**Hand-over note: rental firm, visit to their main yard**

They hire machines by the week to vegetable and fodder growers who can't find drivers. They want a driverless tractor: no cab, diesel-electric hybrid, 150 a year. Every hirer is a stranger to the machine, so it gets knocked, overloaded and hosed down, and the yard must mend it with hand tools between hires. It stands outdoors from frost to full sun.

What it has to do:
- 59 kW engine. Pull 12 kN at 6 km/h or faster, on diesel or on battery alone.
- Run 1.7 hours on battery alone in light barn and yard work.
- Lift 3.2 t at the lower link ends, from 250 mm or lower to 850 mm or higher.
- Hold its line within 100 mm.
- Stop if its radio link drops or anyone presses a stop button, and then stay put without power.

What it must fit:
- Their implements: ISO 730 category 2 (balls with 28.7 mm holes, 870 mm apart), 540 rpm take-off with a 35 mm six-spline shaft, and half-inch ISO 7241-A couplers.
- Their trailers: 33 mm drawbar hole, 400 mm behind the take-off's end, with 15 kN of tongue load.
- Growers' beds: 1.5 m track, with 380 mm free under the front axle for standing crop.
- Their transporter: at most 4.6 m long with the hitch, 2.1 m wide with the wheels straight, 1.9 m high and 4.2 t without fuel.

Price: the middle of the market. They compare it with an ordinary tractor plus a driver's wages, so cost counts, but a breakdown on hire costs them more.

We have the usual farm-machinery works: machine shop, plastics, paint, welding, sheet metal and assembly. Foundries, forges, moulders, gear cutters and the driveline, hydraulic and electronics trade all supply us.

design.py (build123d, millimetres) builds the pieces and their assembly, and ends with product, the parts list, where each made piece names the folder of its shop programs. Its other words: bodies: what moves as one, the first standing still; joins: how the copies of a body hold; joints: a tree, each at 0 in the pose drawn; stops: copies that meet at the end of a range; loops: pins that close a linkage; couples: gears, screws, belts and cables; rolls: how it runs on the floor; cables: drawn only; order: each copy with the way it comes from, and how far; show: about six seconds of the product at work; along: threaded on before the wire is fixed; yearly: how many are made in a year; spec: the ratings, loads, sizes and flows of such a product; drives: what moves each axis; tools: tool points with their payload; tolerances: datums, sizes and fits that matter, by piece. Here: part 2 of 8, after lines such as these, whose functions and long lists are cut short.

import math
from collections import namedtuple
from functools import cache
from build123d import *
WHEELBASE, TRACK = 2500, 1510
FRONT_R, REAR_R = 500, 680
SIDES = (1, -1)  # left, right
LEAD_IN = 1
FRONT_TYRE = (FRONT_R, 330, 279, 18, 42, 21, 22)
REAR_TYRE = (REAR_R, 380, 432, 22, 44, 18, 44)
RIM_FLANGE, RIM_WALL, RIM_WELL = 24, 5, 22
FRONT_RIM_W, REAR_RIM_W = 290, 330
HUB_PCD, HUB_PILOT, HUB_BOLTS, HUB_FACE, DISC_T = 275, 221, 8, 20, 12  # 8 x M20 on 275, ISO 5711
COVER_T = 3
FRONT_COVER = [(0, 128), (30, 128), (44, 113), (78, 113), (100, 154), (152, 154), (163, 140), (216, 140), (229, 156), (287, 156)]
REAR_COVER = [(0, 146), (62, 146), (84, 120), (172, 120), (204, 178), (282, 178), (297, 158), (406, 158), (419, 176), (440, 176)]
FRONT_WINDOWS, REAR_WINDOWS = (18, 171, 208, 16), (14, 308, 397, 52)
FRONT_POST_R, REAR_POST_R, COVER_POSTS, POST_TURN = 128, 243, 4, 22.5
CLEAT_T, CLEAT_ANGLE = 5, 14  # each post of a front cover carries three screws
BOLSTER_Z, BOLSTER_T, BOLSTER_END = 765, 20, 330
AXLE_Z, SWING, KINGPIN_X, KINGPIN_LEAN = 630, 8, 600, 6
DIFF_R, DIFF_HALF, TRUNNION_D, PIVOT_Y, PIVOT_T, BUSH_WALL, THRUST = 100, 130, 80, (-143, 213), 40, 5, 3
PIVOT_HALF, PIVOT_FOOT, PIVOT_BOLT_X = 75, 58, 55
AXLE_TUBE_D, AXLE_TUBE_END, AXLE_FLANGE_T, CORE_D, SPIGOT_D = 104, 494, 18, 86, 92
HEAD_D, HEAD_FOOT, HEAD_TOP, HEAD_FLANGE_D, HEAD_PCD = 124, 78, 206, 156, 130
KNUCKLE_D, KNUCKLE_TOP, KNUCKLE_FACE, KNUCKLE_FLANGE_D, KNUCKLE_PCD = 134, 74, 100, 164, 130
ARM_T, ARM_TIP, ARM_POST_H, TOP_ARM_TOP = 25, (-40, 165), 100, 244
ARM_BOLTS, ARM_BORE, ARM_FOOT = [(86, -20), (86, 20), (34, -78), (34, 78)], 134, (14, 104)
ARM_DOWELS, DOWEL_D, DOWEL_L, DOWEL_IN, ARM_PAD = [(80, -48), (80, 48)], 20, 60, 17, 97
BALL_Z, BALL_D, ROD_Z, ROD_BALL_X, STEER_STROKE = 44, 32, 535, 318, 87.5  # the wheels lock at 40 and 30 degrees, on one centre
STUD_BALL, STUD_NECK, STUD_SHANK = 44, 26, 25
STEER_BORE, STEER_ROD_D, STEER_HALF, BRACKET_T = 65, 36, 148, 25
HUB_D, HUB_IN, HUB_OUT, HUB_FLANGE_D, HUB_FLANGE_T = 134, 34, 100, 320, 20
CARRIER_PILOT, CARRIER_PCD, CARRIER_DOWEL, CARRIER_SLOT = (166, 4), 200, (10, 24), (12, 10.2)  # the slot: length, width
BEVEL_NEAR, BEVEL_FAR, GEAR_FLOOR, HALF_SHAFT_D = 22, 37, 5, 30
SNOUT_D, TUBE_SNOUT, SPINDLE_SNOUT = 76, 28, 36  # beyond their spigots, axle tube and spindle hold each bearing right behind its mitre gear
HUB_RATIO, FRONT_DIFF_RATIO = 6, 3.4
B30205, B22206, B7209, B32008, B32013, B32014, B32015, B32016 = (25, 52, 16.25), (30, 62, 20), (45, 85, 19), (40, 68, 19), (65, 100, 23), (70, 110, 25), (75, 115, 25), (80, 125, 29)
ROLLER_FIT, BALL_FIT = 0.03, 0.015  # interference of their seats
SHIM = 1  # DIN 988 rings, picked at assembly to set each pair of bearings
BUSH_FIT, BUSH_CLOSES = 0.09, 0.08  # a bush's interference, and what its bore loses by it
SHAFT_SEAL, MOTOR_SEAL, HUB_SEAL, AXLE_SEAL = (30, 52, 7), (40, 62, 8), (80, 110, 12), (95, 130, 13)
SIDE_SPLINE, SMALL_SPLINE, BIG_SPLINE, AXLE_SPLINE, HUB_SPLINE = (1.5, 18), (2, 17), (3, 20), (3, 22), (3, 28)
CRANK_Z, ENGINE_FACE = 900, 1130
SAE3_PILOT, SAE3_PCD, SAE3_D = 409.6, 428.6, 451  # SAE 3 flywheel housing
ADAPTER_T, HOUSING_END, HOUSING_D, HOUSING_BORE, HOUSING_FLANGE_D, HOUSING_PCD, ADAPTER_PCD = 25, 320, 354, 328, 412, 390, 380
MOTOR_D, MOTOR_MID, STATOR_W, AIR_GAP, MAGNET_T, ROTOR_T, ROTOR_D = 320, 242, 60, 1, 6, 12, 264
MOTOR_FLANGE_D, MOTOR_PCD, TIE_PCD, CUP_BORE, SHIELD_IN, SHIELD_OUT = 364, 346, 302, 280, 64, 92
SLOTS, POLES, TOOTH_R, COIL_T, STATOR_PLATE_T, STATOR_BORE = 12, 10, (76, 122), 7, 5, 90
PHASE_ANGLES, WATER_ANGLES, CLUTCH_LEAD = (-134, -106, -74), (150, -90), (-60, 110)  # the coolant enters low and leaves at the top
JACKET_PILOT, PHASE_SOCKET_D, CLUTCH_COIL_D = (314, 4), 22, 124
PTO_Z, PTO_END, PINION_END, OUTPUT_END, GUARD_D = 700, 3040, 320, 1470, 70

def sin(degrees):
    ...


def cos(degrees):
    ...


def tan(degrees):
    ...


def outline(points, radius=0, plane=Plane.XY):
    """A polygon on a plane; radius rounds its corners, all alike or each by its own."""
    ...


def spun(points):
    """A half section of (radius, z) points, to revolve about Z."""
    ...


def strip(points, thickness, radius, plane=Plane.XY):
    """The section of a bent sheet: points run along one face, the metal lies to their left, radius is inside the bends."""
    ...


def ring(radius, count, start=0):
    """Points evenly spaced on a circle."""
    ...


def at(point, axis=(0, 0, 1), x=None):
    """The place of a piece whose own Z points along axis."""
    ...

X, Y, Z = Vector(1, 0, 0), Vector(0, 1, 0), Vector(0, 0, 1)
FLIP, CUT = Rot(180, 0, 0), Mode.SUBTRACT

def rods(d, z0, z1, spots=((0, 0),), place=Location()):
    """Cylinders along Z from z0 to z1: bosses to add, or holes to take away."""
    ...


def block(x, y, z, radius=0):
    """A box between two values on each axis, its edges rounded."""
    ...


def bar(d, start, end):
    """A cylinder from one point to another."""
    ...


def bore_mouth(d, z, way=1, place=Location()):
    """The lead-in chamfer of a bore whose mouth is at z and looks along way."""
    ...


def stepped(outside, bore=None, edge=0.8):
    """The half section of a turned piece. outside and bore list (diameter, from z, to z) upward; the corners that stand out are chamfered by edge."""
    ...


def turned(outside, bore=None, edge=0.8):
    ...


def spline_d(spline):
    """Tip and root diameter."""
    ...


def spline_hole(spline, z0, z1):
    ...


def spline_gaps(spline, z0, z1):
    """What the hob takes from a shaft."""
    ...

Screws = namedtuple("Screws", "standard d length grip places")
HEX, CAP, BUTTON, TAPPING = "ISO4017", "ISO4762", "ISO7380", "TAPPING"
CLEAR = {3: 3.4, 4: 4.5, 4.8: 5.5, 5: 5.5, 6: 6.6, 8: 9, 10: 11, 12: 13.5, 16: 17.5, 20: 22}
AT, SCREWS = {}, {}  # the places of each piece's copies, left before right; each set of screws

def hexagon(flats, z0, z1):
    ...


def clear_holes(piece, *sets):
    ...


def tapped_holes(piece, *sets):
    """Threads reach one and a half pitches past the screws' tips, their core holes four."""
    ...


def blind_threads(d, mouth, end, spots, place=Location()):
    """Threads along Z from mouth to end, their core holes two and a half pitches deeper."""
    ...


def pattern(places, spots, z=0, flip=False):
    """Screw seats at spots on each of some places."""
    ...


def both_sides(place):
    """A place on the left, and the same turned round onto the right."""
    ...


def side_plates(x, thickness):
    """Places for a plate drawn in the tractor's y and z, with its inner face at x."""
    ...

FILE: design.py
def make_antenna():
    with BuildPart() as antenna:
        revolve(spun([(0, -24), (7.94, -24), (7.94, 0), (50, 0), (50, 14), (65, 18), (65, 26), (56, 32), (0, 35)]), Axis.Z)  # 5/8-11 stud
        fillet(antenna.edges().filter_by(GeomType.CIRCLE).filter_by(lambda e: e.radius > 55), 3)
    return antenna.part


# ================================================================ wheels: axis Z, outer side up
def tyre(radius, width, seat, lugs, depth, sweep_angle, shoulder, rim_w):
    half, bead, crown = width / 2, rim_w / 2, radius - depth
    wide = seat + 0.5 * (crown - seat)

    def carcass(wall):
        side = [(seat - (wall > 0), bead - wall), (seat + RIM_FLANGE + 2, bead - wall), (wide, half + 5 - wall), (crown - shoulder - 6 - wall, half - 12 - wall), (crown - wall, 0.3 * half)]
        radii = [0, 0, 100 - wall, 34 - wall, 200 - wall]
        return outline([(r, -z) for r, z in side] + side[::-1], radii + radii[::-1], Plane.XZ)

    # Along a lug: across the tyre, share of the sweep, drop of its top, width of its top, depth of its root
    stations = [(-0.1, -0.04, 0, 52, depth + 8), (0.14, 0.2, 0, 50, depth + 8), (0.55, 0.68, 0.3 * shoulder, 36, depth + shoulder + 8), (0.99, 1.0, shoulder, 30, depth + shoulder + 56)]
    with BuildPart() as lug:
        for across, share, drop, top, root in stations:
            face = outline([(radius - drop, -top / 2), (radius - drop, top / 2), (radius - root, top / 2 + 9), (radius - root, -top / 2 - 9)])
            with BuildSketch(Plane.XY.offset(across * (half - 3))):
                add(Rot(0, 0, -share * sweep_angle) * face)
        loft(ruled=True)
    other = Rot(0, 0, 180 / lugs) * mirror(lug.part, Plane.XY)
    with BuildPart() as made:
        revolve(carcass(0), Axis.Z)
        with PolarLocations(0, lugs):
            add([lug.part, other], clean=False)
        revolve(carcass(20), Axis.Z, clean=False, mode=CUT)
    return made.part


@cache
def make_front_tyre():
    return tyre(*FRONT_TYRE, FRONT_RIM_W)


@cache
def make_rear_tyre():
    return tyre(*REAR_TYRE, REAR_RIM_W)


def rim(seat, width):
    half = width / 2
    side = [(seat + RIM_FLANGE, half + 15), (seat + RIM_FLANGE, half), (seat, half), (seat, half - 70), (seat - RIM_WELL, half - 85)]
    inner = [(seat + RIM_FLANGE - 14, half + 15), (seat + RIM_FLANGE - 14, half + RIM_WALL), (seat - RIM_WALL, half + RIM_WALL), (seat - RIM_WALL, half - 67), (seat - RIM_WELL - RIM_WALL, half - 82)]
    both = lambda points: points + [(r, -z) for r, z in points[::-1]]
    with BuildPart() as band:
        revolve(spun(both(side) + both(inner)[::-1]), Axis.Z)
        fillet(band.edges().filter_by(lambda e: e.geom_type == GeomType.CIRCLE and abs(e.center().Z) > half + 14), 3)
    return band.part


def make_front_rim():
    return rim(FRONT_TYRE[2], FRONT_RIM_W)


def make_rear_rim():
    return rim(REAR_TYRE[2], REAR_RIM_W)


def wheel_disc(seat, flat, rim_z, post_r):
    with BuildPart() as disc:
        line = [(HUB_PILOT / 2, HUB_FACE), (flat, HUB_FACE), (flat + 55, rim_z), (seat - RIM_WALL, rim_z)]
        revolve(strip(line, DISC_T, 12, Plane.XZ), Axis.Z)
        add(rods(21, 0, 50, ring(HUB_PCD / 2, HUB_BOLTS)), mode=CUT)
        add(rods(8, 0, 50, ring(post_r, COVER_POSTS, POST_TURN)), mode=CUT)
    return disc.part


def make_front_wheel_disc():
    return wheel_disc(FRONT_TYRE[2], 178, 100, FRONT_POST_R)


def make_rear_wheel_disc():
    return wheel_disc(REAR_TYRE[2], 268, 118, REAR_POST_R)


FRONT_POSTS, REAR_POSTS = ring(FRONT_POST_R, COVER_POSTS, POST_TURN), ring(REAR_POST_R, COVER_POSTS, POST_TURN)
CLEAT_HOLES = [(FRONT_POST_R * cos(CLEAT_ANGLE), s * FRONT_POST_R * sin(CLEAT_ANGLE)) for s in SIDES]
FRONT_COVER_HOLES = [spot for s in (-1, 0, 1) for spot in ring(FRONT_POST_R, COVER_POSTS, POST_TURN + s * CLEAT_ANGLE)]


def cover_trim(line, windows, holes):
    count, inner, outer, spoke = windows
    edge = lambda r: (r * cos(180 / count) + spoke / 2 * sin(180 / count), r * sin(180 / count) - spoke / 2 * cos(180 / count))
    window = outline([edge(inner), edge(outer), (edge(outer)[0], -edge(outer)[1]), (edge(inner)[0], -edge(inner)[1])], 6)
    with BuildSketch() as trim:
        Circle(line[-1][0])
        with PolarLocations(0, count):
            add(window, mode=CUT)
        with Locations(*holes):
            Circle(4.5, mode=CUT)
    return trim.sketch


def wheel_cover(line, windows, holes):
    with BuildPart() as cover:
        revolve(strip([(line[-1][0] + 5, line[-1][1]), *line[-2::-1]], COVER_T, 4, Plane.XZ), Axis.Z)
        extrude(cover_trim(line, windows, holes), 250, dir=Z, mode=Mode.INTERSECT)
    return cover.part


def make_front_wheel_cover():
    return wheel_cover(FRONT_COVER, FRONT_WINDOWS, FRONT_COVER_HOLES)


def make_rear_wheel_cover():
    return wheel_cover(REAR_COVER, REAR_WINDOWS, REAR_POSTS)


def make_cover_cleat():
    """It spreads a post's hold over the plastic."""
    with BuildPart() as cleat:
        with BuildSketch():
            SlotArc(Edge.make_three_point_arc(CLEAT_HOLES[0], (FRONT_POST_R, 0), CLEAT_HOLES[1]), 24)
            with Locations((FRONT_POST_R, 0)):
                Circle(CLEAR[8] / 2, mode=CUT)
            with Locations(*CLEAT_HOLES):
                Circle(4, mode=CUT)
        extrude(amount=CLEAT_T, dir=Z)
    return cleat.part


FRONT_WHEELS = [at((s * TRACK / 2, 0, FRONT_R), s * X) * Rot(0, 0, -POST_TURN) for s in SIDES]
REAR_WHEELS = [at((s * TRACK / 2, WHEELBASE, REAR_R), s * X) for s in SIDES]


# ================================================================ front axle
BEAM = both_sides(at((DIFF_HALF, 0, AXLE_Z), X))
KINGPINS = both_sides(Pos(KINGPIN_X, 0, FRONT_R) * Rot(0, -KINGPIN_LEAN, 0))
APEX = (AXLE_Z - FRONT_R) / cos(KINGPIN_LEAN)
APEX_X = KINGPIN_X - APEX * sin(KINGPIN_LEAN)
BEAM_L, HEAD_FACE = AXLE_TUBE_END - DIFF_HALF, APEX_X - AXLE_TUBE_END
SPINDLES = both_sides(at((KINGPIN_X + KNUCKLE_FACE, 0, FRONT_R), X))
HEAD_SIDE = KINGPINS[0].inverse() * at((APEX_X, 0, AXLE_Z), -X)
KNUCKLE_SIDE = KINGPINS[0].inverse() * at((KINGPIN_X, 0, FRONT_R), X)
SPIGOT_L, SPINDLE_T, SPINDLE_END, SPINDLE_FLATS = 20, 16, 112, 57
TUBE_TIP, SPINDLE_TIP = BEAM_L + SPIGOT_L + TUBE_SNOUT, -SPIGOT_L - SPINDLE_SNOUT
TUBE_SEAT, SPINDLE_SEAT = TUBE_TIP - B22206[2], SPINDLE_TIP + B22206[2]
HUB_FACE_Z = TRACK / 2 + HUB_FACE - KINGPIN_X - KNUCKLE_FACE
PIN_TOP, LOWER_BEARING_Z = HEAD_TOP + 14, KNUCKLE_TOP - B32014[2]
PIN_SEAT, PIN_SHOULDER, KINGPIN_COLLAR = (40, 24), 64, 98
# The hub and the lower mitres run in oil up to the level plug, under the kingpin's joint; the upper mitres are packed with grease, and a seal keeps the differential's oil from them
PLUG_SEATS = [at((10 - KNUCKLE_D / 2, 0, z), -X) for z in (-36, 6)]
ARM_POST_TOP = KNUCKLE_TOP + ARM_T + ARM_POST_H
BEAM_PCD, ROD_Y = 164, ARM_TIP[1]
ARM_BALLS = [(k * Pos(ARM_TIP[0], s * ARM_TIP[1], BALL_Z)).position for s, k in zip(SIDES, KINGPINS)]
ROD_BALLS = [Vector(s * ROD_BALL_X, ROD_Y, ROD_Z) for s in SIDES]
TIE_L = (ARM_BALLS[0] - ROD_BALLS[0]).length


def on(places, *offsets):
    """Places along the Z of other places; an offset given as (z,) turns the piece over."""
    return [p * (Pos(0, 0, z[0]) * FLIP if isinstance(z, tuple) else Pos(0, 0, z)) for p in places for z in offsets]


def beam_seats(angles, z):
    return [at((s * (DIFF_HALF + z), BEAM_PCD / 2 * cos(a), AXLE_Z + BEAM_PCD / 2 * sin(a)), s * X) for s in SIDES for a in angles]


AT["Front differential"] = [Pos(0, 0, AXLE_Z)]
AT["Front pinion"] = [at((0, 0, AXLE_Z), Y)]
AT["Front crown wheel"] = [at((0, 0, AXLE_Z), -X)]  # on the right, as its pinion comes from behind: both axles then drive the same way
AT["Axle tube"] = AT["Front half shaft"] = BEAM
AT["Kingpin head"] = AT["Kingpin"] = AT["Kingpin shaft"] = AT["Kingpin gear"] = AT["Top pin"] = AT["Knuckle"] = AT["Top arm"] = KINGPINS
AT["Steering arm"] = [KINGPINS[0] * Pos(0, 0, KNUCKLE_TOP), KINGPINS[1] * Pos(0, 0, KNUCKLE_TOP + ARM_T) * FLIP]
AT["Spindle"] = AT["Front hub"] = AT["Sun shaft"] = AT["Ring gear"] = AT["Planet carrier"] = SPINDLES
AT["Half shaft bearing inner"] = AT["Half shaft bearing outer"] = on(BEAM, TUBE_SEAT)
AT["Sun bearing inner"] = AT["Sun bearing outer"] = on(SPINDLES, SPINDLE_TIP)
AT["Kingpin shaft bearing inner"] = AT["Kingpin shaft bearing outer"] = on(KINGPINS, LOWER_BEARING_Z, (HEAD_FOOT + 10,))
AT["Half shaft seal"] = on(BEAM, TUBE_SEAT - SHAFT_SEAL[2] - 2)
AT["Lower kingpin cone"] = AT["Lower kingpin cup"] = on(KINGPINS, (KNUCKLE_TOP,))
AT["Upper kingpin cone"] = AT["Upper kingpin cup"] = on(KINGPINS, PIN_TOP)
AT["Hub cone"] = AT["Hub cup"] = on(SPINDLES, HUB_IN + HUB_SEAL[2], (HUB_OUT,))
AT["Hub seal"] = on(SPINDLES, (HUB_IN + HUB_SEAL[2],))
AT["Pivot block"] = [at((0, y + PIVOT_T, AXLE_Z), -Y, X) for y in PIVOT_Y]
AT["Pivot bush"] = [at((0, PIVOT_Y[0] + PIVOT_T, AXLE_Z), -Y, X), at((0, PIVOT_Y[1], AXLE_Z), Y, -X)]
AT["Grease nipple"] = [p * at((0, -PIVOT_FOOT, PIVOT_T / 2), -Y) for p in AT["Pivot block"]]
AT["Kingpin shim"], AT["Hub shim"] = on(KINGPINS, PIN_TOP - SHIM), on(SPINDLES, HUB_OUT)
AT["Gear shim"] = on(KINGPINS, BEVEL_NEAR + GEAR_FLOOR)
AT["Upper kingpin seal"], AT["Lower kingpin seal"] = on(KINGPINS, (PIN_TOP,)), on(KINGPINS, KNUCKLE_TOP)
AT["Arm dowel"] = pattern(on(KINGPINS, KNUCKLE_TOP - DOWEL_IN, ARM_POST_TOP - DOWEL_L / 2), ARM_DOWELS)
AT["Drain plug"] = [k * seat for k in KINGPINS for seat in PLUG_SEATS]
AT["Arm post"] = on(KINGPINS, KNUCKLE_TOP + ARM_T)
AT["Sensor magnet"] = on(KINGPINS[:1], PIN_TOP + B32008[2] + 0.5)
AT["Carrier dowel"] = pattern(SPINDLES, ring(CARRIER_PCD / 2, 4, 22.5), HUB_OUT + 8 - CARRIER_DOWEL[1])
AT["Cylinder bracket"] = side_plates(DIFF_HALF + AXLE_FLANGE_T, BRACKET_T)
AT["Steering cylinder"] = AT["Steering rod"] = [at((0, ROD_Y, ROD_Z), X)]
AT["Inner ball joint"] = [at(p, s * X) for s, p in zip(SIDES, ROD_BALLS)]
AT["Tie rod"] = [at(p, q - p, Z) for p, q in zip(ROD_BALLS, ARM_BALLS)]
AT["Ball stud"] = [k * Pos(ARM_TIP[0], s * ARM_TIP[1], BALL_Z) for s, k in zip(SIDES, KINGPINS)]
AT["Ball stud nut"] = on(AT["Ball stud"], KNUCKLE_TOP + ARM_T - BALL_Z)
AT["Steering sensor"] = on(KINGPINS[:1], TOP_ARM_TOP)
AT["Kingpin cap"] = on(KINGPINS[1:], TOP_ARM_TOP)
SCREWS["Beam screw"] = Screws(CAP, 12, 40, AXLE_FLANGE_T, beam_seats((120, 180, 240), AXLE_FLANGE_T))
SCREWS["Bracket screw"] = Screws(CAP, 12, 65, AXLE_FLANGE_T + BRACKET_T, beam_seats((60, 0, 300), AXLE_FLANGE_T + BRACKET_T))
SCREWS["Head screw"] = Screws(CAP, 12, 35, AXLE_FLANGE_T, pattern(BEAM, ring(HEAD_PCD / 2, 6), BEAM_L - AXLE_FLANGE_T, True))
SCREWS["Top arm screw"] = Screws(CAP, 16, 180, 156, pattern(KINGPINS, ARM_BOLTS, KNUCKLE_TOP + 156))
SCREWS["Spindle screw"] = Screws(CAP, 16, 35, SPINDLE_T, pattern(SPINDLES, ring(KNUCKLE_PCD / 2, 4, 45), SPINDLE_T))
SCREWS["Retainer screw"] = Screws(CAP, 8, 25, 7, pattern(SPINDLES, ring(24, 6), SPINDLE_END + 7))
SCREWS["Carrier screw"] = Screws(CAP, 8, 20, 8, pattern(SPINDLES, ring(CARRIER_PCD / 2, 8), HUB_OUT + 8))
SCREWS["Kingpin gear screw"] = Screws(CAP, 8, 20, GEAR_FLOOR + SHIM, pattern(KINGPINS, [(0, 0)], BEVEL_NEAR, True))
SCREWS["Pivot bolt"] = Screws(HEX, 16, 50, BOLSTER_T, [Pos(s * PIVOT_BOLT_X, y + PIVOT_T / 2, BOLSTER_Z + BOLSTER_T) for y in PIVOT_Y for s in SIDES])
SCREWS["Sensor screw"] = Screws(CAP, 5, 12, 4, pattern(KINGPINS, [(0, -40), (0, 40)], TOP_ARM_TOP + 4))


def cone(near, far, half_angle, place=Location()):
    """A bevel gear without its teeth, by its distances from the apex."""
    return Solid.make_cone(near * tan(half_angle) - 0.3, far * tan(half_angle) - 0.3, far - near, Plane(place * Pos(0, 0, near)))


def mitre_gear(place):
    return cone(BEVEL_NEAR, BEVEL_FAR, 45 + KINGPIN_LEAN / 2, place)


@cache
def make_front_differential():
    front, rear = PIVOT_Y[0] + PIVOT_T + THRUST, PIVOT_Y[1] - THRUST
    with BuildPart() as case:
        add(bar(2 * DIFF_R, (-DIFF_HALF, 0, 0), (DIFF_HALF, 0, 0)))
        add([bar(102, (0, front, 0), (0, rear, 0)), bar(TRUNNION_D - 0.1, (0, PIVOT_Y[0], 0), (0, PIVOT_Y[1] + PIVOT_T, 0))])
        add(bar(GUARD_D - 4.3, (0, rear, 0), (0, PIVOT_Y[1] + PIVOT_T + 15, 0)))  # carries the propeller guard's front end
        add(bar(50.4, (0, PIVOT_Y[1] + PIVOT_T, 0), (0, PINION_END, 0)), mode=CUT)
        add([bar(182, (-90, 0, 0), (90, 0, 0)), bar(70.1, (-DIFF_HALF, 0, 0), (DIFF_HALF, 0, 0)), bar(40.1, (0, 0, 0), (0, 300, 0)), bar(60, (0, 0, 0), (0, 110, 0))], mode=CUT)
        add([bar(120.1, (s * (DIFF_HALF - 9), 0, 0), (s * DIFF_HALF, 0, 0)) for s in SIDES], mode=CUT)
        add(tapped_holes("Front differential", "Beam screw", "Bracket screw"), mode=CUT)
    return case.part


FRONT_PINION_ANGLE = math.degrees(math.atan(1 / FRONT_DIFF_RATIO))


def make_front_pinion():
    with BuildPart() as pinion:
        add([cone(56, 86, FRONT_PINION_ANGLE), *rods(40, 86, PINION_END - 50), *rods(56, 86, 109.9), *rods(spline_d(SMALL_SPLINE)[0], PINION_END - 50, PINION_END)])
        add(rods(50, PIVOT_Y[1] + PIVOT_T + 0.1, PINION_END - 50))
        add(spline_gaps(SMALL_SPLINE, PINION_END - 50, PINION_END), mode=CUT)
    return pinion.part


def make_front_crown_wheel():
    """Crown wheel and differential cage, with the two side gears' splined bores."""
    with BuildPart() as cage:
        add([cone(56 / FRONT_DIFF_RATIO, 86 / FRONT_DIFF_RATIO, 90 - FRONT_PINION_ANGLE), *rods(172, 86 / FRONT_DIFF_RATIO, 42), *rods(104, -60, 60), *rods(84, -89.9, 89.9), *rods(70, -118, 118)])
        add([bar(HALF_SHAFT_D + 0.4, (0, 0, s * 66), (0, 0, s * 118)) for s in SIDES] + [spline_hole(SIDE_SPLINE, z, z + 36) for z in (-66, 30)], mode=CUT)
    return cage.part


def make_front_half_shaft():
    apex = APEX_X - DIFF_HALF
    with BuildPart() as shaft:
        add([mitre_gear(Pos(0, 0, apex) * FLIP), *rods(38, TUBE_TIP, apex - BEVEL_FAR), *rods(HALF_SHAFT_D, 30.5 - DIFF_HALF, TUBE_TIP)])
        add(rods(B22206[0] + BALL_FIT, TUBE_SEAT, TUBE_TIP))
        add(spline_gaps(SIDE_SPLINE, 30.5 - DIFF_HALF, 70 - DIFF_HALF), mode=CUT)
    return shaft.part


def make_kingpin_shaft():
    with BuildPart() as shaft:
        add([mitre_gear(Pos(0, 0, APEX) * FLIP), *rods(32, HEAD_FOOT + 10, APEX - BEVEL_FAR), *rods(B30205[0] + BALL_FIT, LOWER_BEARING_Z, HEAD_FOOT + 10), hexagon(20, BEVEL_NEAR + GEAR_FLOOR + SHIM, LOWER_BEARING_Z)])
        add(tapped_holes("Kingpin shaft", "Kingpin gear screw"), mode=CUT)
    return shaft.part


def make_kingpin_gear():
    with BuildPart() as gear:
        add([mitre_gear(Location()), *rods(32, BEVEL_FAR, LOWER_BEARING_Z)])
        add([hexagon(20.1, BEVEL_NEAR + GEAR_FLOOR, LOWER_BEARING_Z), *clear_holes("Kingpin gear", "Kingpin gear screw")], mode=CUT)
    return gear.part


PLANET_Z, SUN_D, RING_D = (130, 152), 28, 140


def make_sun_shaft():
    with BuildPart() as shaft:
        add([mitre_gear(Pos(0, 0, -KNUCKLE_FACE)), *rods(38, BEVEL_FAR - KNUCKLE_FACE, SPINDLE_TIP), *rods(B22206[0] + BALL_FIT, SPINDLE_TIP, SPINDLE_SEAT), *rods(SUN_D, SPINDLE_SEAT, PLANET_Z[1] + 1.5)])
    return shaft.part


def spindle_flats(z0, z1, play=0):
    """Six flats take the ring gear's torque."""
    return [Rot(0, 0, 60 * k) * block((-20, 20), (SPINDLE_FLATS / 2 + play, 45), (z0, z1)) for k in range(6)]


@cache
def make_ring_gear():
    with BuildPart() as gear:
        revolve(spun([(16, SPINDLE_END + 7), (16, HUB_OUT + SHIM), (44, HUB_OUT + SHIM), (44, HUB_OUT + 6), (80, HUB_OUT + 10), (80, PLANET_Z[1]), (RING_D / 2 + 0.3, PLANET_Z[1]), (RING_D / 2 + 0.3, SPINDLE_END + 7)]), Axis.Z)
        with BuildPart(mode=CUT):
            add(rods(B32013[0] + 0.1, HUB_OUT, SPINDLE_END))
            add(spindle_flats(HUB_OUT, SPINDLE_END, 0.1), mode=CUT)
        add(clear_holes("Ring gear", "Retainer screw"), mode=CUT)
    return gear.part


def make_planet_carrier():
    """The hub's spigot alone centres it: the dowels drive it like keys, in radial slots."""
    with BuildPart() as carrier:
        revolve(spun([(CARRIER_PILOT[0] / 2, HUB_OUT), (109, HUB_OUT), (109, HUB_OUT + 8), (91, HUB_OUT + 8), (91, 156), (85, 162), (0, 162), (0, 154), (CARRIER_PILOT[0] / 2, 154)]), Axis.Z)
        planets = ring((SUN_D + RING_D) / 4, 4, 45)
        add(rods((RING_D - SUN_D) / 2 - 0.6, *PLANET_Z, planets) + rods(26, PLANET_Z[1], 163.5, planets))
        add(clear_holes("Planet carrier", "Carrier screw"), mode=CUT)
        with BuildSketch(Plane.XY.offset(HUB_OUT)):
            with PolarLocations(CARRIER_PCD / 2, 4, 22.5):
                SlotOverall(*CARRIER_SLOT)
        extrude(amount=8, mode=CUT)
    return carrier.part


@cache
def make_axle_tube():
    t, bore = AXLE_FLANGE_T, (B22206[1] - BALL_FIT) / 2
    outside = [(60, -8), (60, 0), (DIFF_R - 2, 0), (DIFF_R - 2, t), (66, t), (66, t + 6), (AXLE_TUBE_D / 2, t + 21), (AXLE_TUBE_D / 2, BEAM_L - t),
               (HEAD_FLANGE_D / 2, BEAM_L - t), (HEAD_FLANGE_D / 2, BEAM_L), (SPIGOT_D / 2 - 0.03, BEAM_L), (SPIGOT_D / 2 - 0.03, BEAM_L + SPIGOT_L - 1), (SPIGOT_D / 2 - 1.03, BEAM_L + SPIGOT_L),
               (SNOUT_D / 2, BEAM_L + SPIGOT_L), (SNOUT_D / 2, TUBE_TIP - LEAD_IN), (SNOUT_D / 2 - LEAD_IN, TUBE_TIP)]
    inside = [(bore + 1, TUBE_TIP), (bore, TUBE_TIP - 1), (bore, TUBE_SEAT), (26, TUBE_SEAT), (26, BEAM_L - 20), (41, BEAM_L - 50), (41, -8)]
    with BuildPart() as tube:
        revolve(spun(outside + inside), Axis.Z)
        add(rods(CLEAR[12], -1, t + 1, ring(BEAM_PCD / 2, 6)) + clear_holes("Axle tube", "Head screw"), mode=CUT)
    return tube.part


def side_branch(place, face, flange_d, flange_t, stock):
    """The neck and flange on the side of a kingpin casting; its back has draft."""
    section = [(0, 0), (52, 0), (52, face - flange_t - 10), (flange_d / 2, face - flange_t), (flange_d / 2, face + stock), (0, face + stock)]
    return place * Solid.revolve(spun(section).face(), 360, Axis.Z)


def head_body(stock=0):
    """The outside of the kingpin head; stock stands on the faces that are machined."""
    r = HEAD_D / 2
    with BuildPart() as head:
        revolve(spun([(0, HEAD_FOOT - stock), (r, HEAD_FOOT - stock), (r, HEAD_TOP - 22), (r - 10, HEAD_TOP - 13), (32, HEAD_TOP - 6), (32, HEAD_TOP + stock), (0, HEAD_TOP + stock)]), Axis.Z)
        add(side_branch(HEAD_SIDE, HEAD_FACE, HEAD_FLANGE_D, 17, stock))
    return head.part


def head_room():
    with BuildPart() as room:
        revolve(spun([(0, HEAD_FOOT - 40), (CORE_D / 2, HEAD_FOOT - 40), (CORE_D / 2, APEX + 44), (0, APEX + 47)]), Axis.Z)
        add(rods(CORE_D - 1, 0, HEAD_FACE + 40, place=HEAD_SIDE))
    return room.part


@cache
def make_kingpin_head():
    with BuildPart() as head:
        add(head_body())
        add(head_room(), mode=CUT)
        add(rods(SPIGOT_D, HEAD_FOOT, HEAD_FOOT + 11) + rods(SPIGOT_D, HEAD_FACE - SPIGOT_L - 1, HEAD_FACE, place=HEAD_SIDE) + rods(PIN_SEAT[0], HEAD_TOP - PIN_SEAT[1] - 1, HEAD_TOP), mode=CUT)
        add([bore_mouth(SPIGOT_D, HEAD_FOOT, -1), bore_mouth(SPIGOT_D, HEAD_FACE, place=HEAD_SIDE), bore_mouth(PIN_SEAT[0], HEAD_TOP)], mode=CUT)
        add(blind_threads(12, HEAD_FACE, HEAD_FACE - 20, ring(HEAD_PCD / 2, 6), HEAD_SIDE), mode=CUT)
    return head.part


def knuckle_body(stock=0):
    r, top = KNUCKLE_D / 2, KNUCKLE_TOP + stock + 2
    with BuildPart() as knuckle:
        revolve(spun([(0, -73), (r - 22, -60), (r - 10, -48), (r - 10, 20), (r, 36), (r, KNUCKLE_TOP + stock), (0, KNUCKLE_TOP + stock)]), Axis.Z)
        add(side_branch(KNUCKLE_SIDE, KNUCKLE_FACE, KNUCKLE_FLANGE_D, 31, stock))
        extrude(outline([(10, 36), (103, 36), (103, top), (10, top)], plane=Plane.XZ), ARM_PAD, both=True, taper=1.1)
    return knuckle.part


def knuckle_room():
    """Its floor follows the cone outside, so that the wall stays even."""
    with BuildPart() as room:
        revolve(spun([(0, -59), (CORE_D / 2 + 2, -46), (CORE_D / 2 + 2, 38), (50, 45), (50, KNUCKLE_TOP + 40), (0, KNUCKLE_TOP + 40)]), Axis.Z)
        add(rods(CORE_D, 0, KNUCKLE_FACE + 40, place=KNUCKLE_SIDE))
    return room.part


@cache
def make_knuckle():
    with BuildPart() as knuckle:
        add(knuckle_body())
        add([knuckle_room(), block((-100, 150), (-110, 110), (KNUCKLE_TOP, 120))], mode=CUT)
        add(rods(B32014[1] - ROLLER_FIT, LOWER_BEARING_Z, KNUCKLE_TOP) + rods(SPIGOT_D, KNUCKLE_FACE - SPIGOT_L - 1, KNUCKLE_FACE, place=KNUCKLE_SIDE), mode=CUT)
        add(rods(DOWEL_D, KNUCKLE_TOP - DOWEL_IN, KNUCKLE_TOP, ARM_DOWELS) + [hole for seat in PLUG_SEATS for hole in rods(12, 1, -20, place=seat)], mode=CUT)
        add([bore_mouth(B32014[1] - ROLLER_FIT, KNUCKLE_TOP), bore_mouth(SPIGOT_D, KNUCKLE_FACE, place=KNUCKLE_SIDE)], mode=CUT)
        add(tapped_holes("Knuckle", "Top arm screw") + blind_threads(16, KNUCKLE_FACE, KNUCKLE_FACE - 21, ring(KNUCKLE_PCD / 2, 4, 45), KNUCKLE_SIDE), mode=CUT)
    return knuckle.part


def make_kingpin():
    low, high, bore = LOWER_BEARING_Z, HEAD_FOOT + 10, B30205[1] - BALL_FIT
    outside = [(B32014[0] + ROLLER_FIT, low, KNUCKLE_TOP), (KINGPIN_COLLAR, KNUCKLE_TOP, HEAD_FOOT), (SPIGOT_D + 0.09, HEAD_FOOT, high)]
    return turned(outside, [(bore, low, low + B30205[2]), (45, low + B30205[2], high - B30205[2]), (bore, high - B30205[2], high)])


def make_top_pin():
    top = PIN_TOP + B32008[2]
    return turned([(PIN_SEAT[0] + 0.06, HEAD_TOP - PIN_SEAT[1], HEAD_TOP), (PIN_SHOULDER, HEAD_TOP, PIN_TOP - SHIM), (B32008[0] + ROLLER_FIT, PIN_TOP - SHIM, top), (20, top, TOP_ARM_TOP - 1)])


def shim(bore, outside):
    return turned([(outside, 0, SHIM)], [(bore + 0.1, 0, SHIM)], 0)


def make_kingpin_shim():
    return shim(B32008[0], 50)


def make_gear_shim():
    """Between the kingpin shaft's end and its gear, it sets the play of the shaft's two bearings."""
    return shim(SCREWS["Kingpin gear screw"].d, 14)


def make_hub_shim():
    return shim(B32013[0], 85)


def face_seal(shaft, outside, width):
    """A rubber ring that is stretched over a shaft; its lip presses on the face at z = 0."""
    r0, r1, press = shaft / 2 - 0.3, outside / 2, 0.15 * width
    with BuildPart() as seal:
        revolve(spun([(r0, 0.4 * width), (r1 - 4, 0.4 * width), (r1 - 2, -press), (r1, -press), (r1 - 1, width), (r0, width)]), Axis.Z)
    return seal.part


def make_upper_kingpin_seal():
    return face_seal(PIN_SHOULDER, 80, 9)


def make_lower_kingpin_seal():
    return face_seal(KINGPIN_COLLAR, HEAD_D, HEAD_FOOT - KNUCKLE_TOP)


def make_arm_dowel():
    return turned([(DOWEL_D + 0.015, 0, DOWEL_L)], edge=2)  # m6


def make_carrier_dowel():
    return turned([(CARRIER_DOWEL[0] + 0.012, 0, CARRIER_DOWEL[1])], edge=1)  # m6


def make_sensor_magnet():
    """Magnetised across; it stands still on the top pin while the sensor turns over it."""
    return turned([(32, 0, 3.5)], [(20.06, 0, 3.5)], 0)


def make_drain_plug():
    with BuildPart() as plug:
        add(rods(12, -10, 0))
        add(hexagon(6, -5, 0), mode=CUT)
    return plug.part


# The half of the outline that the steering arm, the post and the top arm share, round the kingpin head
ARM_EDGE = [(ARM_FOOT[0], -ARM_PAD), (54, -ARM_PAD), (ARM_FOOT[1], -58)]


def arm_plate(edge, radii, *more):
    """An outline with the holes of the four screws and the two dowels, and more as (spots, diameter)."""
    with BuildSketch() as plate:
        add(outline(edge, radii))
        for spots, d in ((ARM_BOLTS, CLEAR[16]), (ARM_DOWELS, DOWEL_D), *more):
            with Locations(*spots):
                Circle(d / 2, mode=CUT)
    return plate.sketch


def about_x(points):
    return points + [(x, -y) for x, y in points[::-1]]


def make_arm_post():
    """A half ring, so that the screws stand wide apart both ways."""
    with BuildPart() as post:
        extrude(arm_plate(about_x(ARM_EDGE), [6, 20, 20, 20, 20, 6], ([(0, 0)], ARM_BORE)), ARM_POST_H, dir=Z)
    return post.part


def top_arm_plan():
    return arm_plate(about_x([(-48, -36), *ARM_EDGE]), [30, 20, 20, 20, 20, 20, 20, 30])


@cache
def make_top_arm():
    cup = B32008[1] - ROLLER_FIT
    with BuildPart() as arm:
        extrude(Pos(0, 0, ARM_POST_TOP) * top_arm_plan(), TOP_ARM_TOP - ARM_POST_TOP, dir=Z)
        add(rods(86, ARM_POST_TOP, PIN_TOP) + rods(cup, PIN_TOP, PIN_TOP + B32008[2]) + rods(58, PIN_TOP, TOP_ARM_TOP) + [bore_mouth(cup, PIN_TOP, -1)], mode=CUT)
        add(rods(25, KNUCKLE_TOP + SCREWS["Top arm screw"].grip, TOP_ARM_TOP, ARM_BOLTS) + tapped_holes("Top arm", "Sensor screw"), mode=CUT)
    return arm.part


def make_steering_arm():
    """Two dowels carry its moment into the knuckle."""
    u, v = ARM_TIP
    edge = [*ARM_EDGE[:2], (128, -44), (128, 70), (u + 14, v + 32), (u - 40, v + 14), (u - 22, v - 24), (ARM_FOOT[0], 84)]
    with BuildPart() as arm:
        extrude(arm_plate(edge, [6, 20, 40, 60, 26, 20, 20, 10], ([ARM_TIP], STUD_SHANK), ([(0, 0)], ARM_BORE)), ARM_T, dir=Z)
    return arm.part


def spindle_section():
    seat = HUB_IN + HUB_SEAL[2]
    outside = [(SNOUT_D, SPINDLE_TIP, -SPIGOT_L), (SPIGOT_D - 0.06, -SPIGOT_L, 0), (160, 0, SPINDLE_T), (HUB_SEAL[0], SPINDLE_T, seat), (B32013[0] + ROLLER_FIT, seat, SPINDLE_END)]
    return stepped(outside, [(B22206[1] - BALL_FIT, SPINDLE_TIP, SPINDLE_SEAT), (52, SPINDLE_SEAT, 6), (32, 6, SPINDLE_END)])


@cache
def make_spindle():
    with BuildPart() as spindle:
        revolve(spindle_section(), Axis.Z)
        add(spindle_flats(HUB_OUT + SHIM, SPINDLE_END), mode=CUT)
        add(clear_holes("Spindle", "Spindle screw") + tapped_holes("Spindle", "Retainer screw"), mode=CUT)
    return spindle.part


def hub_outside(start, end, barrel):
    return [(barrel, start, HUB_FACE_Z - HUB_FLANGE_T), (HUB_FLANGE_D, HUB_FACE_Z - HUB_FLANGE_T, HUB_FACE_Z), (HUB_PILOT - 0.2, HUB_FACE_Z, end)]


@cache
def make_front_hub():
    """A spigot centres the planet carrier, and four dowels take its torque."""
    seat, w, bore, end = HUB_IN + HUB_SEAL[2], B32013[2], B32013[1] - ROLLER_FIT, HUB_OUT + CARRIER_PILOT[1]
    with BuildPart() as hub:
        outside = hub_outside(HUB_IN, HUB_OUT, HUB_D) + [(CARRIER_PILOT[0] - 0.05, HUB_OUT, end)]
        revolve(stepped(outside, [(HUB_SEAL[1], HUB_IN, seat), (bore, seat, seat + w), (90, seat + w, HUB_OUT - w), (bore, HUB_OUT - w, end)]), Axis.Z)
        add(rods(CARRIER_DOWEL[0], HUB_OUT + 8 - CARRIER_DOWEL[1], HUB_OUT, ring(CARRIER_PCD / 2, 4, 22.5)), mode=CUT)
        add(rods(20, HUB_IN, HUB_OUT, ring(HUB_PCD / 2, HUB_BOLTS, POST_TURN)) + tapped_holes("Front hub", "Carrier screw"), mode=CUT)
    return hub.part


PIVOT_BLOCK_SIDE = [(-PIVOT_HALF, BOLSTER_Z - AXLE_Z), (-PIVOT_HALF, 20), (-44, -PIVOT_FOOT), (44, -PIVOT_FOOT), (PIVOT_HALF, 20), (PIVOT_HALF, BOLSTER_Z - AXLE_Z)]
PIVOT_BLOCK_RADII = [0, 30, 50, 50, 30, 0]


@cache
def make_pivot_block():
    with BuildPart() as lug:
        extrude(outline(PIVOT_BLOCK_SIDE, PIVOT_BLOCK_RADII), PIVOT_T)
        Hole(TRUNNION_D / 2 + BUSH_WALL)
        add(tapped_holes("Pivot block", "Pivot bolt") + [bar(6, (0, 0, PIVOT_T / 2), (0, -PIVOT_FOOT, PIVOT_T / 2))], mode=CUT)
    return lug.part


def make_pivot_bush():
    """Its flange is the thrust washer."""
    with BuildPart() as bush:
        revolve(stepped([(102, 0.1 - THRUST, 0), (TRUNNION_D + 2 * BUSH_WALL + BUSH_FIT, 0, PIVOT_T)], [(TRUNNION_D + BUSH_CLOSES, 0.1 - THRUST, PIVOT_T)]), Axis.Z)
        add(bar(4, (0, 0, PIVOT_T / 2), (0, -PIVOT_FOOT, PIVOT_T / 2)), mode=CUT)
    return bush.part


def make_grease_nipple():
    with BuildPart() as nipple:
        add([*rods(6, -5.5, 0), hexagon(7, 0, 3), *rods(4.8, 3, 7), *rods(6.5, 7, 9.5)])
        Hole(1)
    return nipple.part


def make_cylinder_bracket():
    up = lambda points: [(y, AXLE_Z + z) for y, z in points]
    edge = up([(16, 98), (70, 98), (ROD_Y + 52, -56), (ROD_Y + 52, -146), (ROD_Y - 50, -146), (16, -98), (16, -66), (34, -60), (68, -32), (68, 32), (34, 60), (16, 66)])
    with BuildPart() as bracket:
        with BuildSketch():
            add(outline(edge, [8, 30, 40, 40, 40, 8, 0, 0, 20, 20, 0, 0]))
            with Locations((ROD_Y, ROD_Z)):
                Circle(30.5, mode=CUT)
        extrude(amount=BRACKET_T)
        add(clear_holes("Cylinder bracket", "Bracket screw"), mode=CUT)
    return bracket.part


PISTON_W = 36
STEER_PORTS = [(s * 125, ROD_Y + 56, ROD_Z) for s in SIDES]


def make_steering_cylinder():
    inside = STEER_STROKE + PISTON_W / 2
    with BuildPart() as barrel:
        add(rods(76, -STEER_HALF, STEER_HALF) + rods(60, -STEER_HALF - BRACKET_T, STEER_HALF + BRACKET_T))
        add([bar(22, (0, 0, x), (y - ROD_Y, 0, x)) for x, y, _ in STEER_PORTS])
        add(rods(STEER_BORE + 0.1, -inside, inside) + rods(STEER_ROD_D + 0.1, -200, 200), mode=CUT)
    return barrel.part


ROD_END = ROD_BALL_X - 34


@cache
def make_steering_rod():
    with BuildPart() as piston:
        add(rods(STEER_ROD_D, -ROD_END, ROD_END) + rods(STEER_BORE, -PISTON_W / 2, PISTON_W / 2))
        add([bar(20, (0, 0, s * (ROD_END - 34)), (0, 0, s * ROD_END)) for s in SIDES], mode=CUT)
    return piston.part


def make_inner_ball_joint():
    with BuildPart() as socket:
        revolve(spun([(0, -62), (10, -62), (10, -34), (24, -34), (24, 3), (21, 7), (0, 7)]), Axis.Z)
        Sphere(BALL_D / 2 + 0.05, mode=CUT)
    return socket.part


def make_tie_rod():
    """A ball at its inner end, a socket at its outer one, and the adjusting sleeve with its lock nut between."""
    with BuildPart() as tie:
        Sphere(BALL_D / 2)
        add(rods(16, 0, 40) + rods(22, 40, 110) + rods(30, 120, TIE_L) + [hexagon(30, 108, 120), bar(STUD_BALL + 16, (-28, 0, TIE_L), (9, 0, TIE_L))])
        with Locations((0, 0, TIE_L)):
            Sphere(STUD_BALL / 2 + 0.05, mode=CUT)
    return tie.part


def make_ball_stud():
    """Its ground shank fits the arm's reamed hole. The cylinder's whole force bends its neck with 330 MPa."""
    shoulder = KNUCKLE_TOP - BALL_Z
    with BuildPart() as stud:
        Sphere(STUD_BALL / 2)
        add(rods(STUD_NECK, 0, shoulder - 5) + rods(40, shoulder - 5, shoulder) + rods(STUD_SHANK - 0.03, shoulder, shoulder + ARM_T - 5) + rods(24, shoulder, shoulder + ARM_T + 27))
    return stud.part


def kingpin_lid():
    with BuildPart() as lid:
        with BuildSketch():
            SlotOverall(96, 68, rotation=90)
            with Locations((0, -40), (0, 40)):
                Circle(CLEAR[5] / 2, mode=CUT)
        extrude(amount=4)
    return lid.part


def make_kingpin_cap():
    return kingpin_lid()


def make_steering_sensor():
    with BuildPart() as sensor:
        add([kingpin_lid(), *rods(44, 4, 20), bar(12, (0, 0, 12), (-34, 0, 12))])
    return sensor.part


# ================================================================ hybrid module: Z runs rearward from the engine's face
MODULE_AT = at((0, ENGINE_FACE, CRANK_Z), Y, X)

MOTOR_AT = MODULE_AT * Pos(0, 0, MOTOR_MID)
MOTOR_ENDS = [MOTOR_AT * FLIP, MOTOR_AT]
ROTOR_Z = STATOR_W / 2 + AIR_GAP + MAGNET_T
SHAFT_END, SPLINE_L, NECK_L, BIG_NECK_L = 172, 46, 17, 25
MOTOR_FLANGE_T, TERMINAL_R = SHIELD_OUT - SHIELD_IN - 8, 222


def radial(angles, radius):
    return [MOTOR_AT * at((radius * cos(a), radius * sin(a), 0), (cos(a), sin(a), 0), Z) for a in angles]


AT["Engine"] = AT["Transaxle"] = [Location()]
AT["Crankshaft"] = AT["Clutch drum"] = AT["Clutch hub"] = AT["Adapter ring"] = AT["Hybrid housing"] = [MODULE_AT]
AT["Motor shaft"] = AT["Stator jacket"] = AT["Stator sleeve"] = AT["Rear shield"] = AT["Resolver"] = AT["Gearbox input"] = [MOTOR_AT]
AT["Front shield"] = MOTOR_ENDS[:1]
AT["Rotor disc"] = on(MOTOR_ENDS, ROTOR_Z)
AT["Magnet"] = [p * Rot(0, 0, 360 * k / POLES) for p in on(MOTOR_ENDS, ROTOR_Z - MAGNET_T) for k in range(POLES)]
AT["Stator plate"] = on(MOTOR_ENDS, STATOR_W / 2 - STATOR_PLATE_T)
AT["Stator tooth"] = AT["Coil"] = [MOTOR_AT * Rot(0, 0, 360 * k / SLOTS) for k in range(SLOTS)]
AT["Motor bearing inner"] = AT["Motor bearing outer"] = on(MOTOR_ENDS, SHIELD_IN)
AT["Motor shim"] = on(MOTOR_ENDS, SHIELD_IN - SHIM)
AT["Motor seal"] = on(MOTOR_ENDS, SHIELD_OUT - MOTOR_SEAL[2])
AT["Phase socket"] = AT["Phase terminal"] = radial(PHASE_ANGLES, MOTOR_D / 2)
AT["Coolant nipple"], AT["Coolant elbow"] = ([p] for p in radial(WATER_ANGLES, MOTOR_D / 2))
AT["Resolver rotor"], AT["Clutch coil"] = on([MOTOR_AT], SHIELD_OUT + 4), on(MOTOR_ENDS[:1], SHIELD_OUT)
CLUTCH_LEAD_AT = Pos(0, CLUTCH_LEAD[1] - MOTOR_MID) * radial(CLUTCH_LEAD[:1], CLUTCH_COIL_D / 2)[0]
SCREWS["Coil screw"] = Screws(CAP, 6, 20, 8, pattern(AT["Clutch coil"], ring(72, 4, 45), 8))
SCREWS["Rotor screw"] = Screws(CAP, 8, 25, ROTOR_T, pattern(MOTOR_ENDS, ring(33, 4), ROTOR_Z + ROTOR_T))
SCREWS["Tie screw"] = Screws(CAP, 8, 140, SHIELD_OUT + STATOR_W / 2, pattern(MOTOR_ENDS[:1], ring(TIE_PCD / 2, 6), SHIELD_OUT))
SCREWS["Motor screw"] = Screws(CAP, 8, 35, MOTOR_FLANGE_T, pattern([MOTOR_AT], ring(MOTOR_PCD / 2, 6, 30), SHIELD_IN + MOTOR_FLANGE_T))
SCREWS["Resolver screw"] = Screws(CAP, 5, 12, 4, pattern([MOTOR_AT], ring(56, 2), SHIELD_OUT + 4))
SCREWS["Adapter screw"] = Screws(CAP, 12, 50, ADAPTER_T + 5, pattern([MODULE_AT], ring(ADAPTER_PCD / 2, 8, 22.5), -5, True))
SCREWS["Flywheel housing screw"] = Screws(CAP, 10, 45, ADAPTER_T, pattern([MODULE_AT], ring(SAE3_PCD / 2, 12, 15), ADAPTER_T))
SCREWS["Gearbox screw"] = Screws(CAP, 12, 40, 18, pattern([MODULE_AT], ring(HOUSING_PCD / 2, 8, 22.5), HOUSING_END + 18))
SCREWS["Clutch screw"] = Screws(CAP, 10, 25, 8, pattern([MODULE_AT], ring(148, 4, 45), -22))


def make_adapter_ring():
    with BuildPart() as adapter:
        add(rods(SAE3_D, 0, ADAPTER_T) + rods(SAE3_PILOT - 0.1, -5, 0))
        Hole(HOUSING_D / 2 - 2)
        add(clear_holes("Adapter ring", "Adapter screw", "Flywheel housing screw"), mode=CUT)
    return adapter.part


HOUSING_SEAT = MOTOR_MID + SHIELD_IN


@cache
def make_hybrid_housing():
    r, flange, bore, front = HOUSING_D / 2, HOUSING_FLANGE_D / 2, HOUSING_BORE / 2, ADAPTER_T
    section = [(bore, front - 6), (r - 2.05, front - 6), (r - 2.05, front), (flange - 3, front), (flange - 3, front + 36), (r, front + 60), (r, HOUSING_END - 52), (flange, HOUSING_END - 26),
               (flange, HOUSING_END), (MOTOR_FLANGE_D / 2, HOUSING_END), (MOTOR_FLANGE_D / 2, HOUSING_SEAT), (bore, HOUSING_SEAT)]
    with BuildPart() as housing:
        revolve(outline(section, [0, 0, 0, 0, 0, 6, 10, 0, 0, 0, 0, 0], Plane.XZ), Axis.Z)
        add(blind_threads(12, front, front + 30, ring(ADAPTER_PCD / 2, 8, 22.5)) + blind_threads(12, HOUSING_END, HOUSING_END - 45, ring(HOUSING_PCD / 2, 8, 22.5)), mode=CUT)
        add(tapped_holes("Hybrid housing", "Motor screw"), mode=CUT)
        add([hole for p in radial(PHASE_ANGLES + WATER_ANGLES, bore - 3) for hole in rods(25, 0, 25, place=MODULE_AT.inverse() * p)], mode=CUT)
        add(rods(9, 0, r, place=MODULE_AT.inverse() * CLUTCH_LEAD_AT), mode=CUT)
    return housing.part


@cache
def make_motor_shaft():
    tip, root = spline_d(SMALL_SPLINE)
    spline, seat = SHAFT_END - SPLINE_L, SHIELD_IN + B7209[2]
    half = [(50, ROTOR_Z, SHIELD_IN - SHIM), (B7209[0] + BALL_FIT, SHIELD_IN - SHIM, seat), (MOTOR_SEAL[0], seat, spline - NECK_L), (root - 0.5, spline - NECK_L, spline), (tip, spline, SHAFT_END)]
    with BuildPart() as shaft:
        revolve(stepped([(d, -z1, -z0) for d, z0, z1 in half[::-1]] + [(82, -ROTOR_Z, ROTOR_Z)] + half), Axis.Z)
        add([spline_gaps(SMALL_SPLINE, spline, SHAFT_END), spline_gaps(SMALL_SPLINE, -SHAFT_END, -spline)], mode=CUT)
        add(tapped_holes("Motor shaft", "Rotor screw"), mode=CUT)
    return shaft.part


def make_motor_shim():
    return shim(B7209[0], 55)


def make_rotor_disc():
    """A lip holds the magnets against their spin."""
    with BuildPart() as disc:
        revolve(stepped([(ROTOR_D, 1 - MAGNET_T, ROTOR_T)], [(ROTOR_D - 10, 1 - MAGNET_T, 0), (50.04, 0, ROTOR_T)]), Axis.Z)
        add(clear_holes("Rotor disc", "Rotor screw"), mode=CUT)
    return disc.part


def make_magnet():
    # Bonded from insulated strips, so that the winding's harmonics don't heat it; drawn as one block
    with BuildPart() as magnet:
        revolve(Rot(0, 0, -15) * spun([(TOOTH_R[0], 0), (ROTOR_D / 2 - 5.5, 0), (ROTOR_D / 2 - 5.5, MAGNET_T), (TOOTH_R[0], MAGNET_T)]), Axis.Z, 30)
    return magnet.part


def tooth_section(grow=0):
    half = lambda r: r * tan(180 / SLOTS) - (COIL_T + 1.5 - grow) / cos(180 / SLOTS)
    r0, r1 = TOOTH_R[0] - grow, TOOTH_R[1] + grow
    return outline([(r0, -half(r0)), (r1, -half(r1)), (r1, half(r1)), (r0, half(r0))], 4 + grow)


def make_stator_tooth():
    with BuildPart() as tooth:
        extrude(tooth_section(), STATOR_W / 2, both=True)
    return tooth.part


def make_coil():
    with BuildPart() as coil:
        extrude(tooth_section(COIL_T) - tooth_section(0.1), STATOR_W / 2 - STATOR_PLATE_T - 0.1, both=True)
    return coil.part


@cache
def make_stator_plate():
    with BuildPart() as plate:
        with BuildSketch():
            Circle(CUP_BORE / 2 + 3.9)
            Circle(STATOR_BORE / 2, mode=CUT)
            with PolarLocations(0, SLOTS):
                add(tooth_section(0.1), mode=CUT)
        extrude(amount=STATOR_PLATE_T)
    return plate.part


def make_stator_sleeve():
    half = STATOR_W / 2 - STATOR_PLATE_T
    return turned([(100, -half, half)], [(STATOR_BORE, -half, half)], 0.5)


@cache
def make_stator_jacket():
    """Insulating oil floods the room between the two plates, round the coils. A spigot at each end centres a shield."""
    half, step, (pilot, deep) = STATOR_W / 2, STATOR_W / 2 - STATOR_PLATE_T, JACKET_PILOT
    with BuildPart() as jacket:
        outside = [(pilot - 0.04, -half, deep - half), (MOTOR_D, deep - half, half - deep), (pilot - 0.04, half - deep, half)]
        revolve(stepped(outside, [(CUP_BORE + 8, -half, -step), (CUP_BORE - 4, -step, step), (CUP_BORE + 8, step, half)], 0.5), Axis.Z)
        add(rods(8.2, -half, half, ring(TIE_PCD / 2, 6)), mode=CUT)
        for d, places in ((PHASE_SOCKET_D, AT["Phase socket"]), (16, AT["Coolant nipple"] + AT["Coolant elbow"])):
            add([hole for p in places for hole in rods(d, 1, -26, place=MOTOR_AT.inverse() * p)], mode=CUT)
    return jacket.part


SHIELD_LIP = STATOR_W / 2 - JACKET_PILOT[1] + 0.5


def shield_bore():
    seat = SHIELD_IN + B7209[2]
    return [(JACKET_PILOT[0], SHIELD_LIP, STATOR_W / 2), (CUP_BORE, STATOR_W / 2, SHIELD_IN), (B7209[1] - BALL_FIT, SHIELD_IN, seat), (MOTOR_SEAL[1], seat, SHIELD_OUT)]


@cache
def make_front_shield():
    with BuildPart() as shield:
        revolve(stepped([(MOTOR_D, SHIELD_LIP, SHIELD_OUT)], shield_bore()), Axis.Z)
        add(rods(8.2, 0, SHIELD_OUT, ring(TIE_PCD / 2, 6)) + tapped_holes("Front shield", "Coil screw"), mode=CUT)
    return shield.part


@cache
def make_rear_shield():
    flange = SHIELD_IN + MOTOR_FLANGE_T
    with BuildPart() as shield:
        revolve(stepped([(MOTOR_D, SHIELD_LIP, SHIELD_IN), (MOTOR_FLANGE_D - 0.08, SHIELD_IN, flange), (140, flange, SHIELD_OUT)], shield_bore()), Axis.Z)
        add(tapped_holes("Rear shield", "Tie screw", "Resolver screw") + clear_holes("Rear shield", "Motor screw"), mode=CUT)
    return shield.part
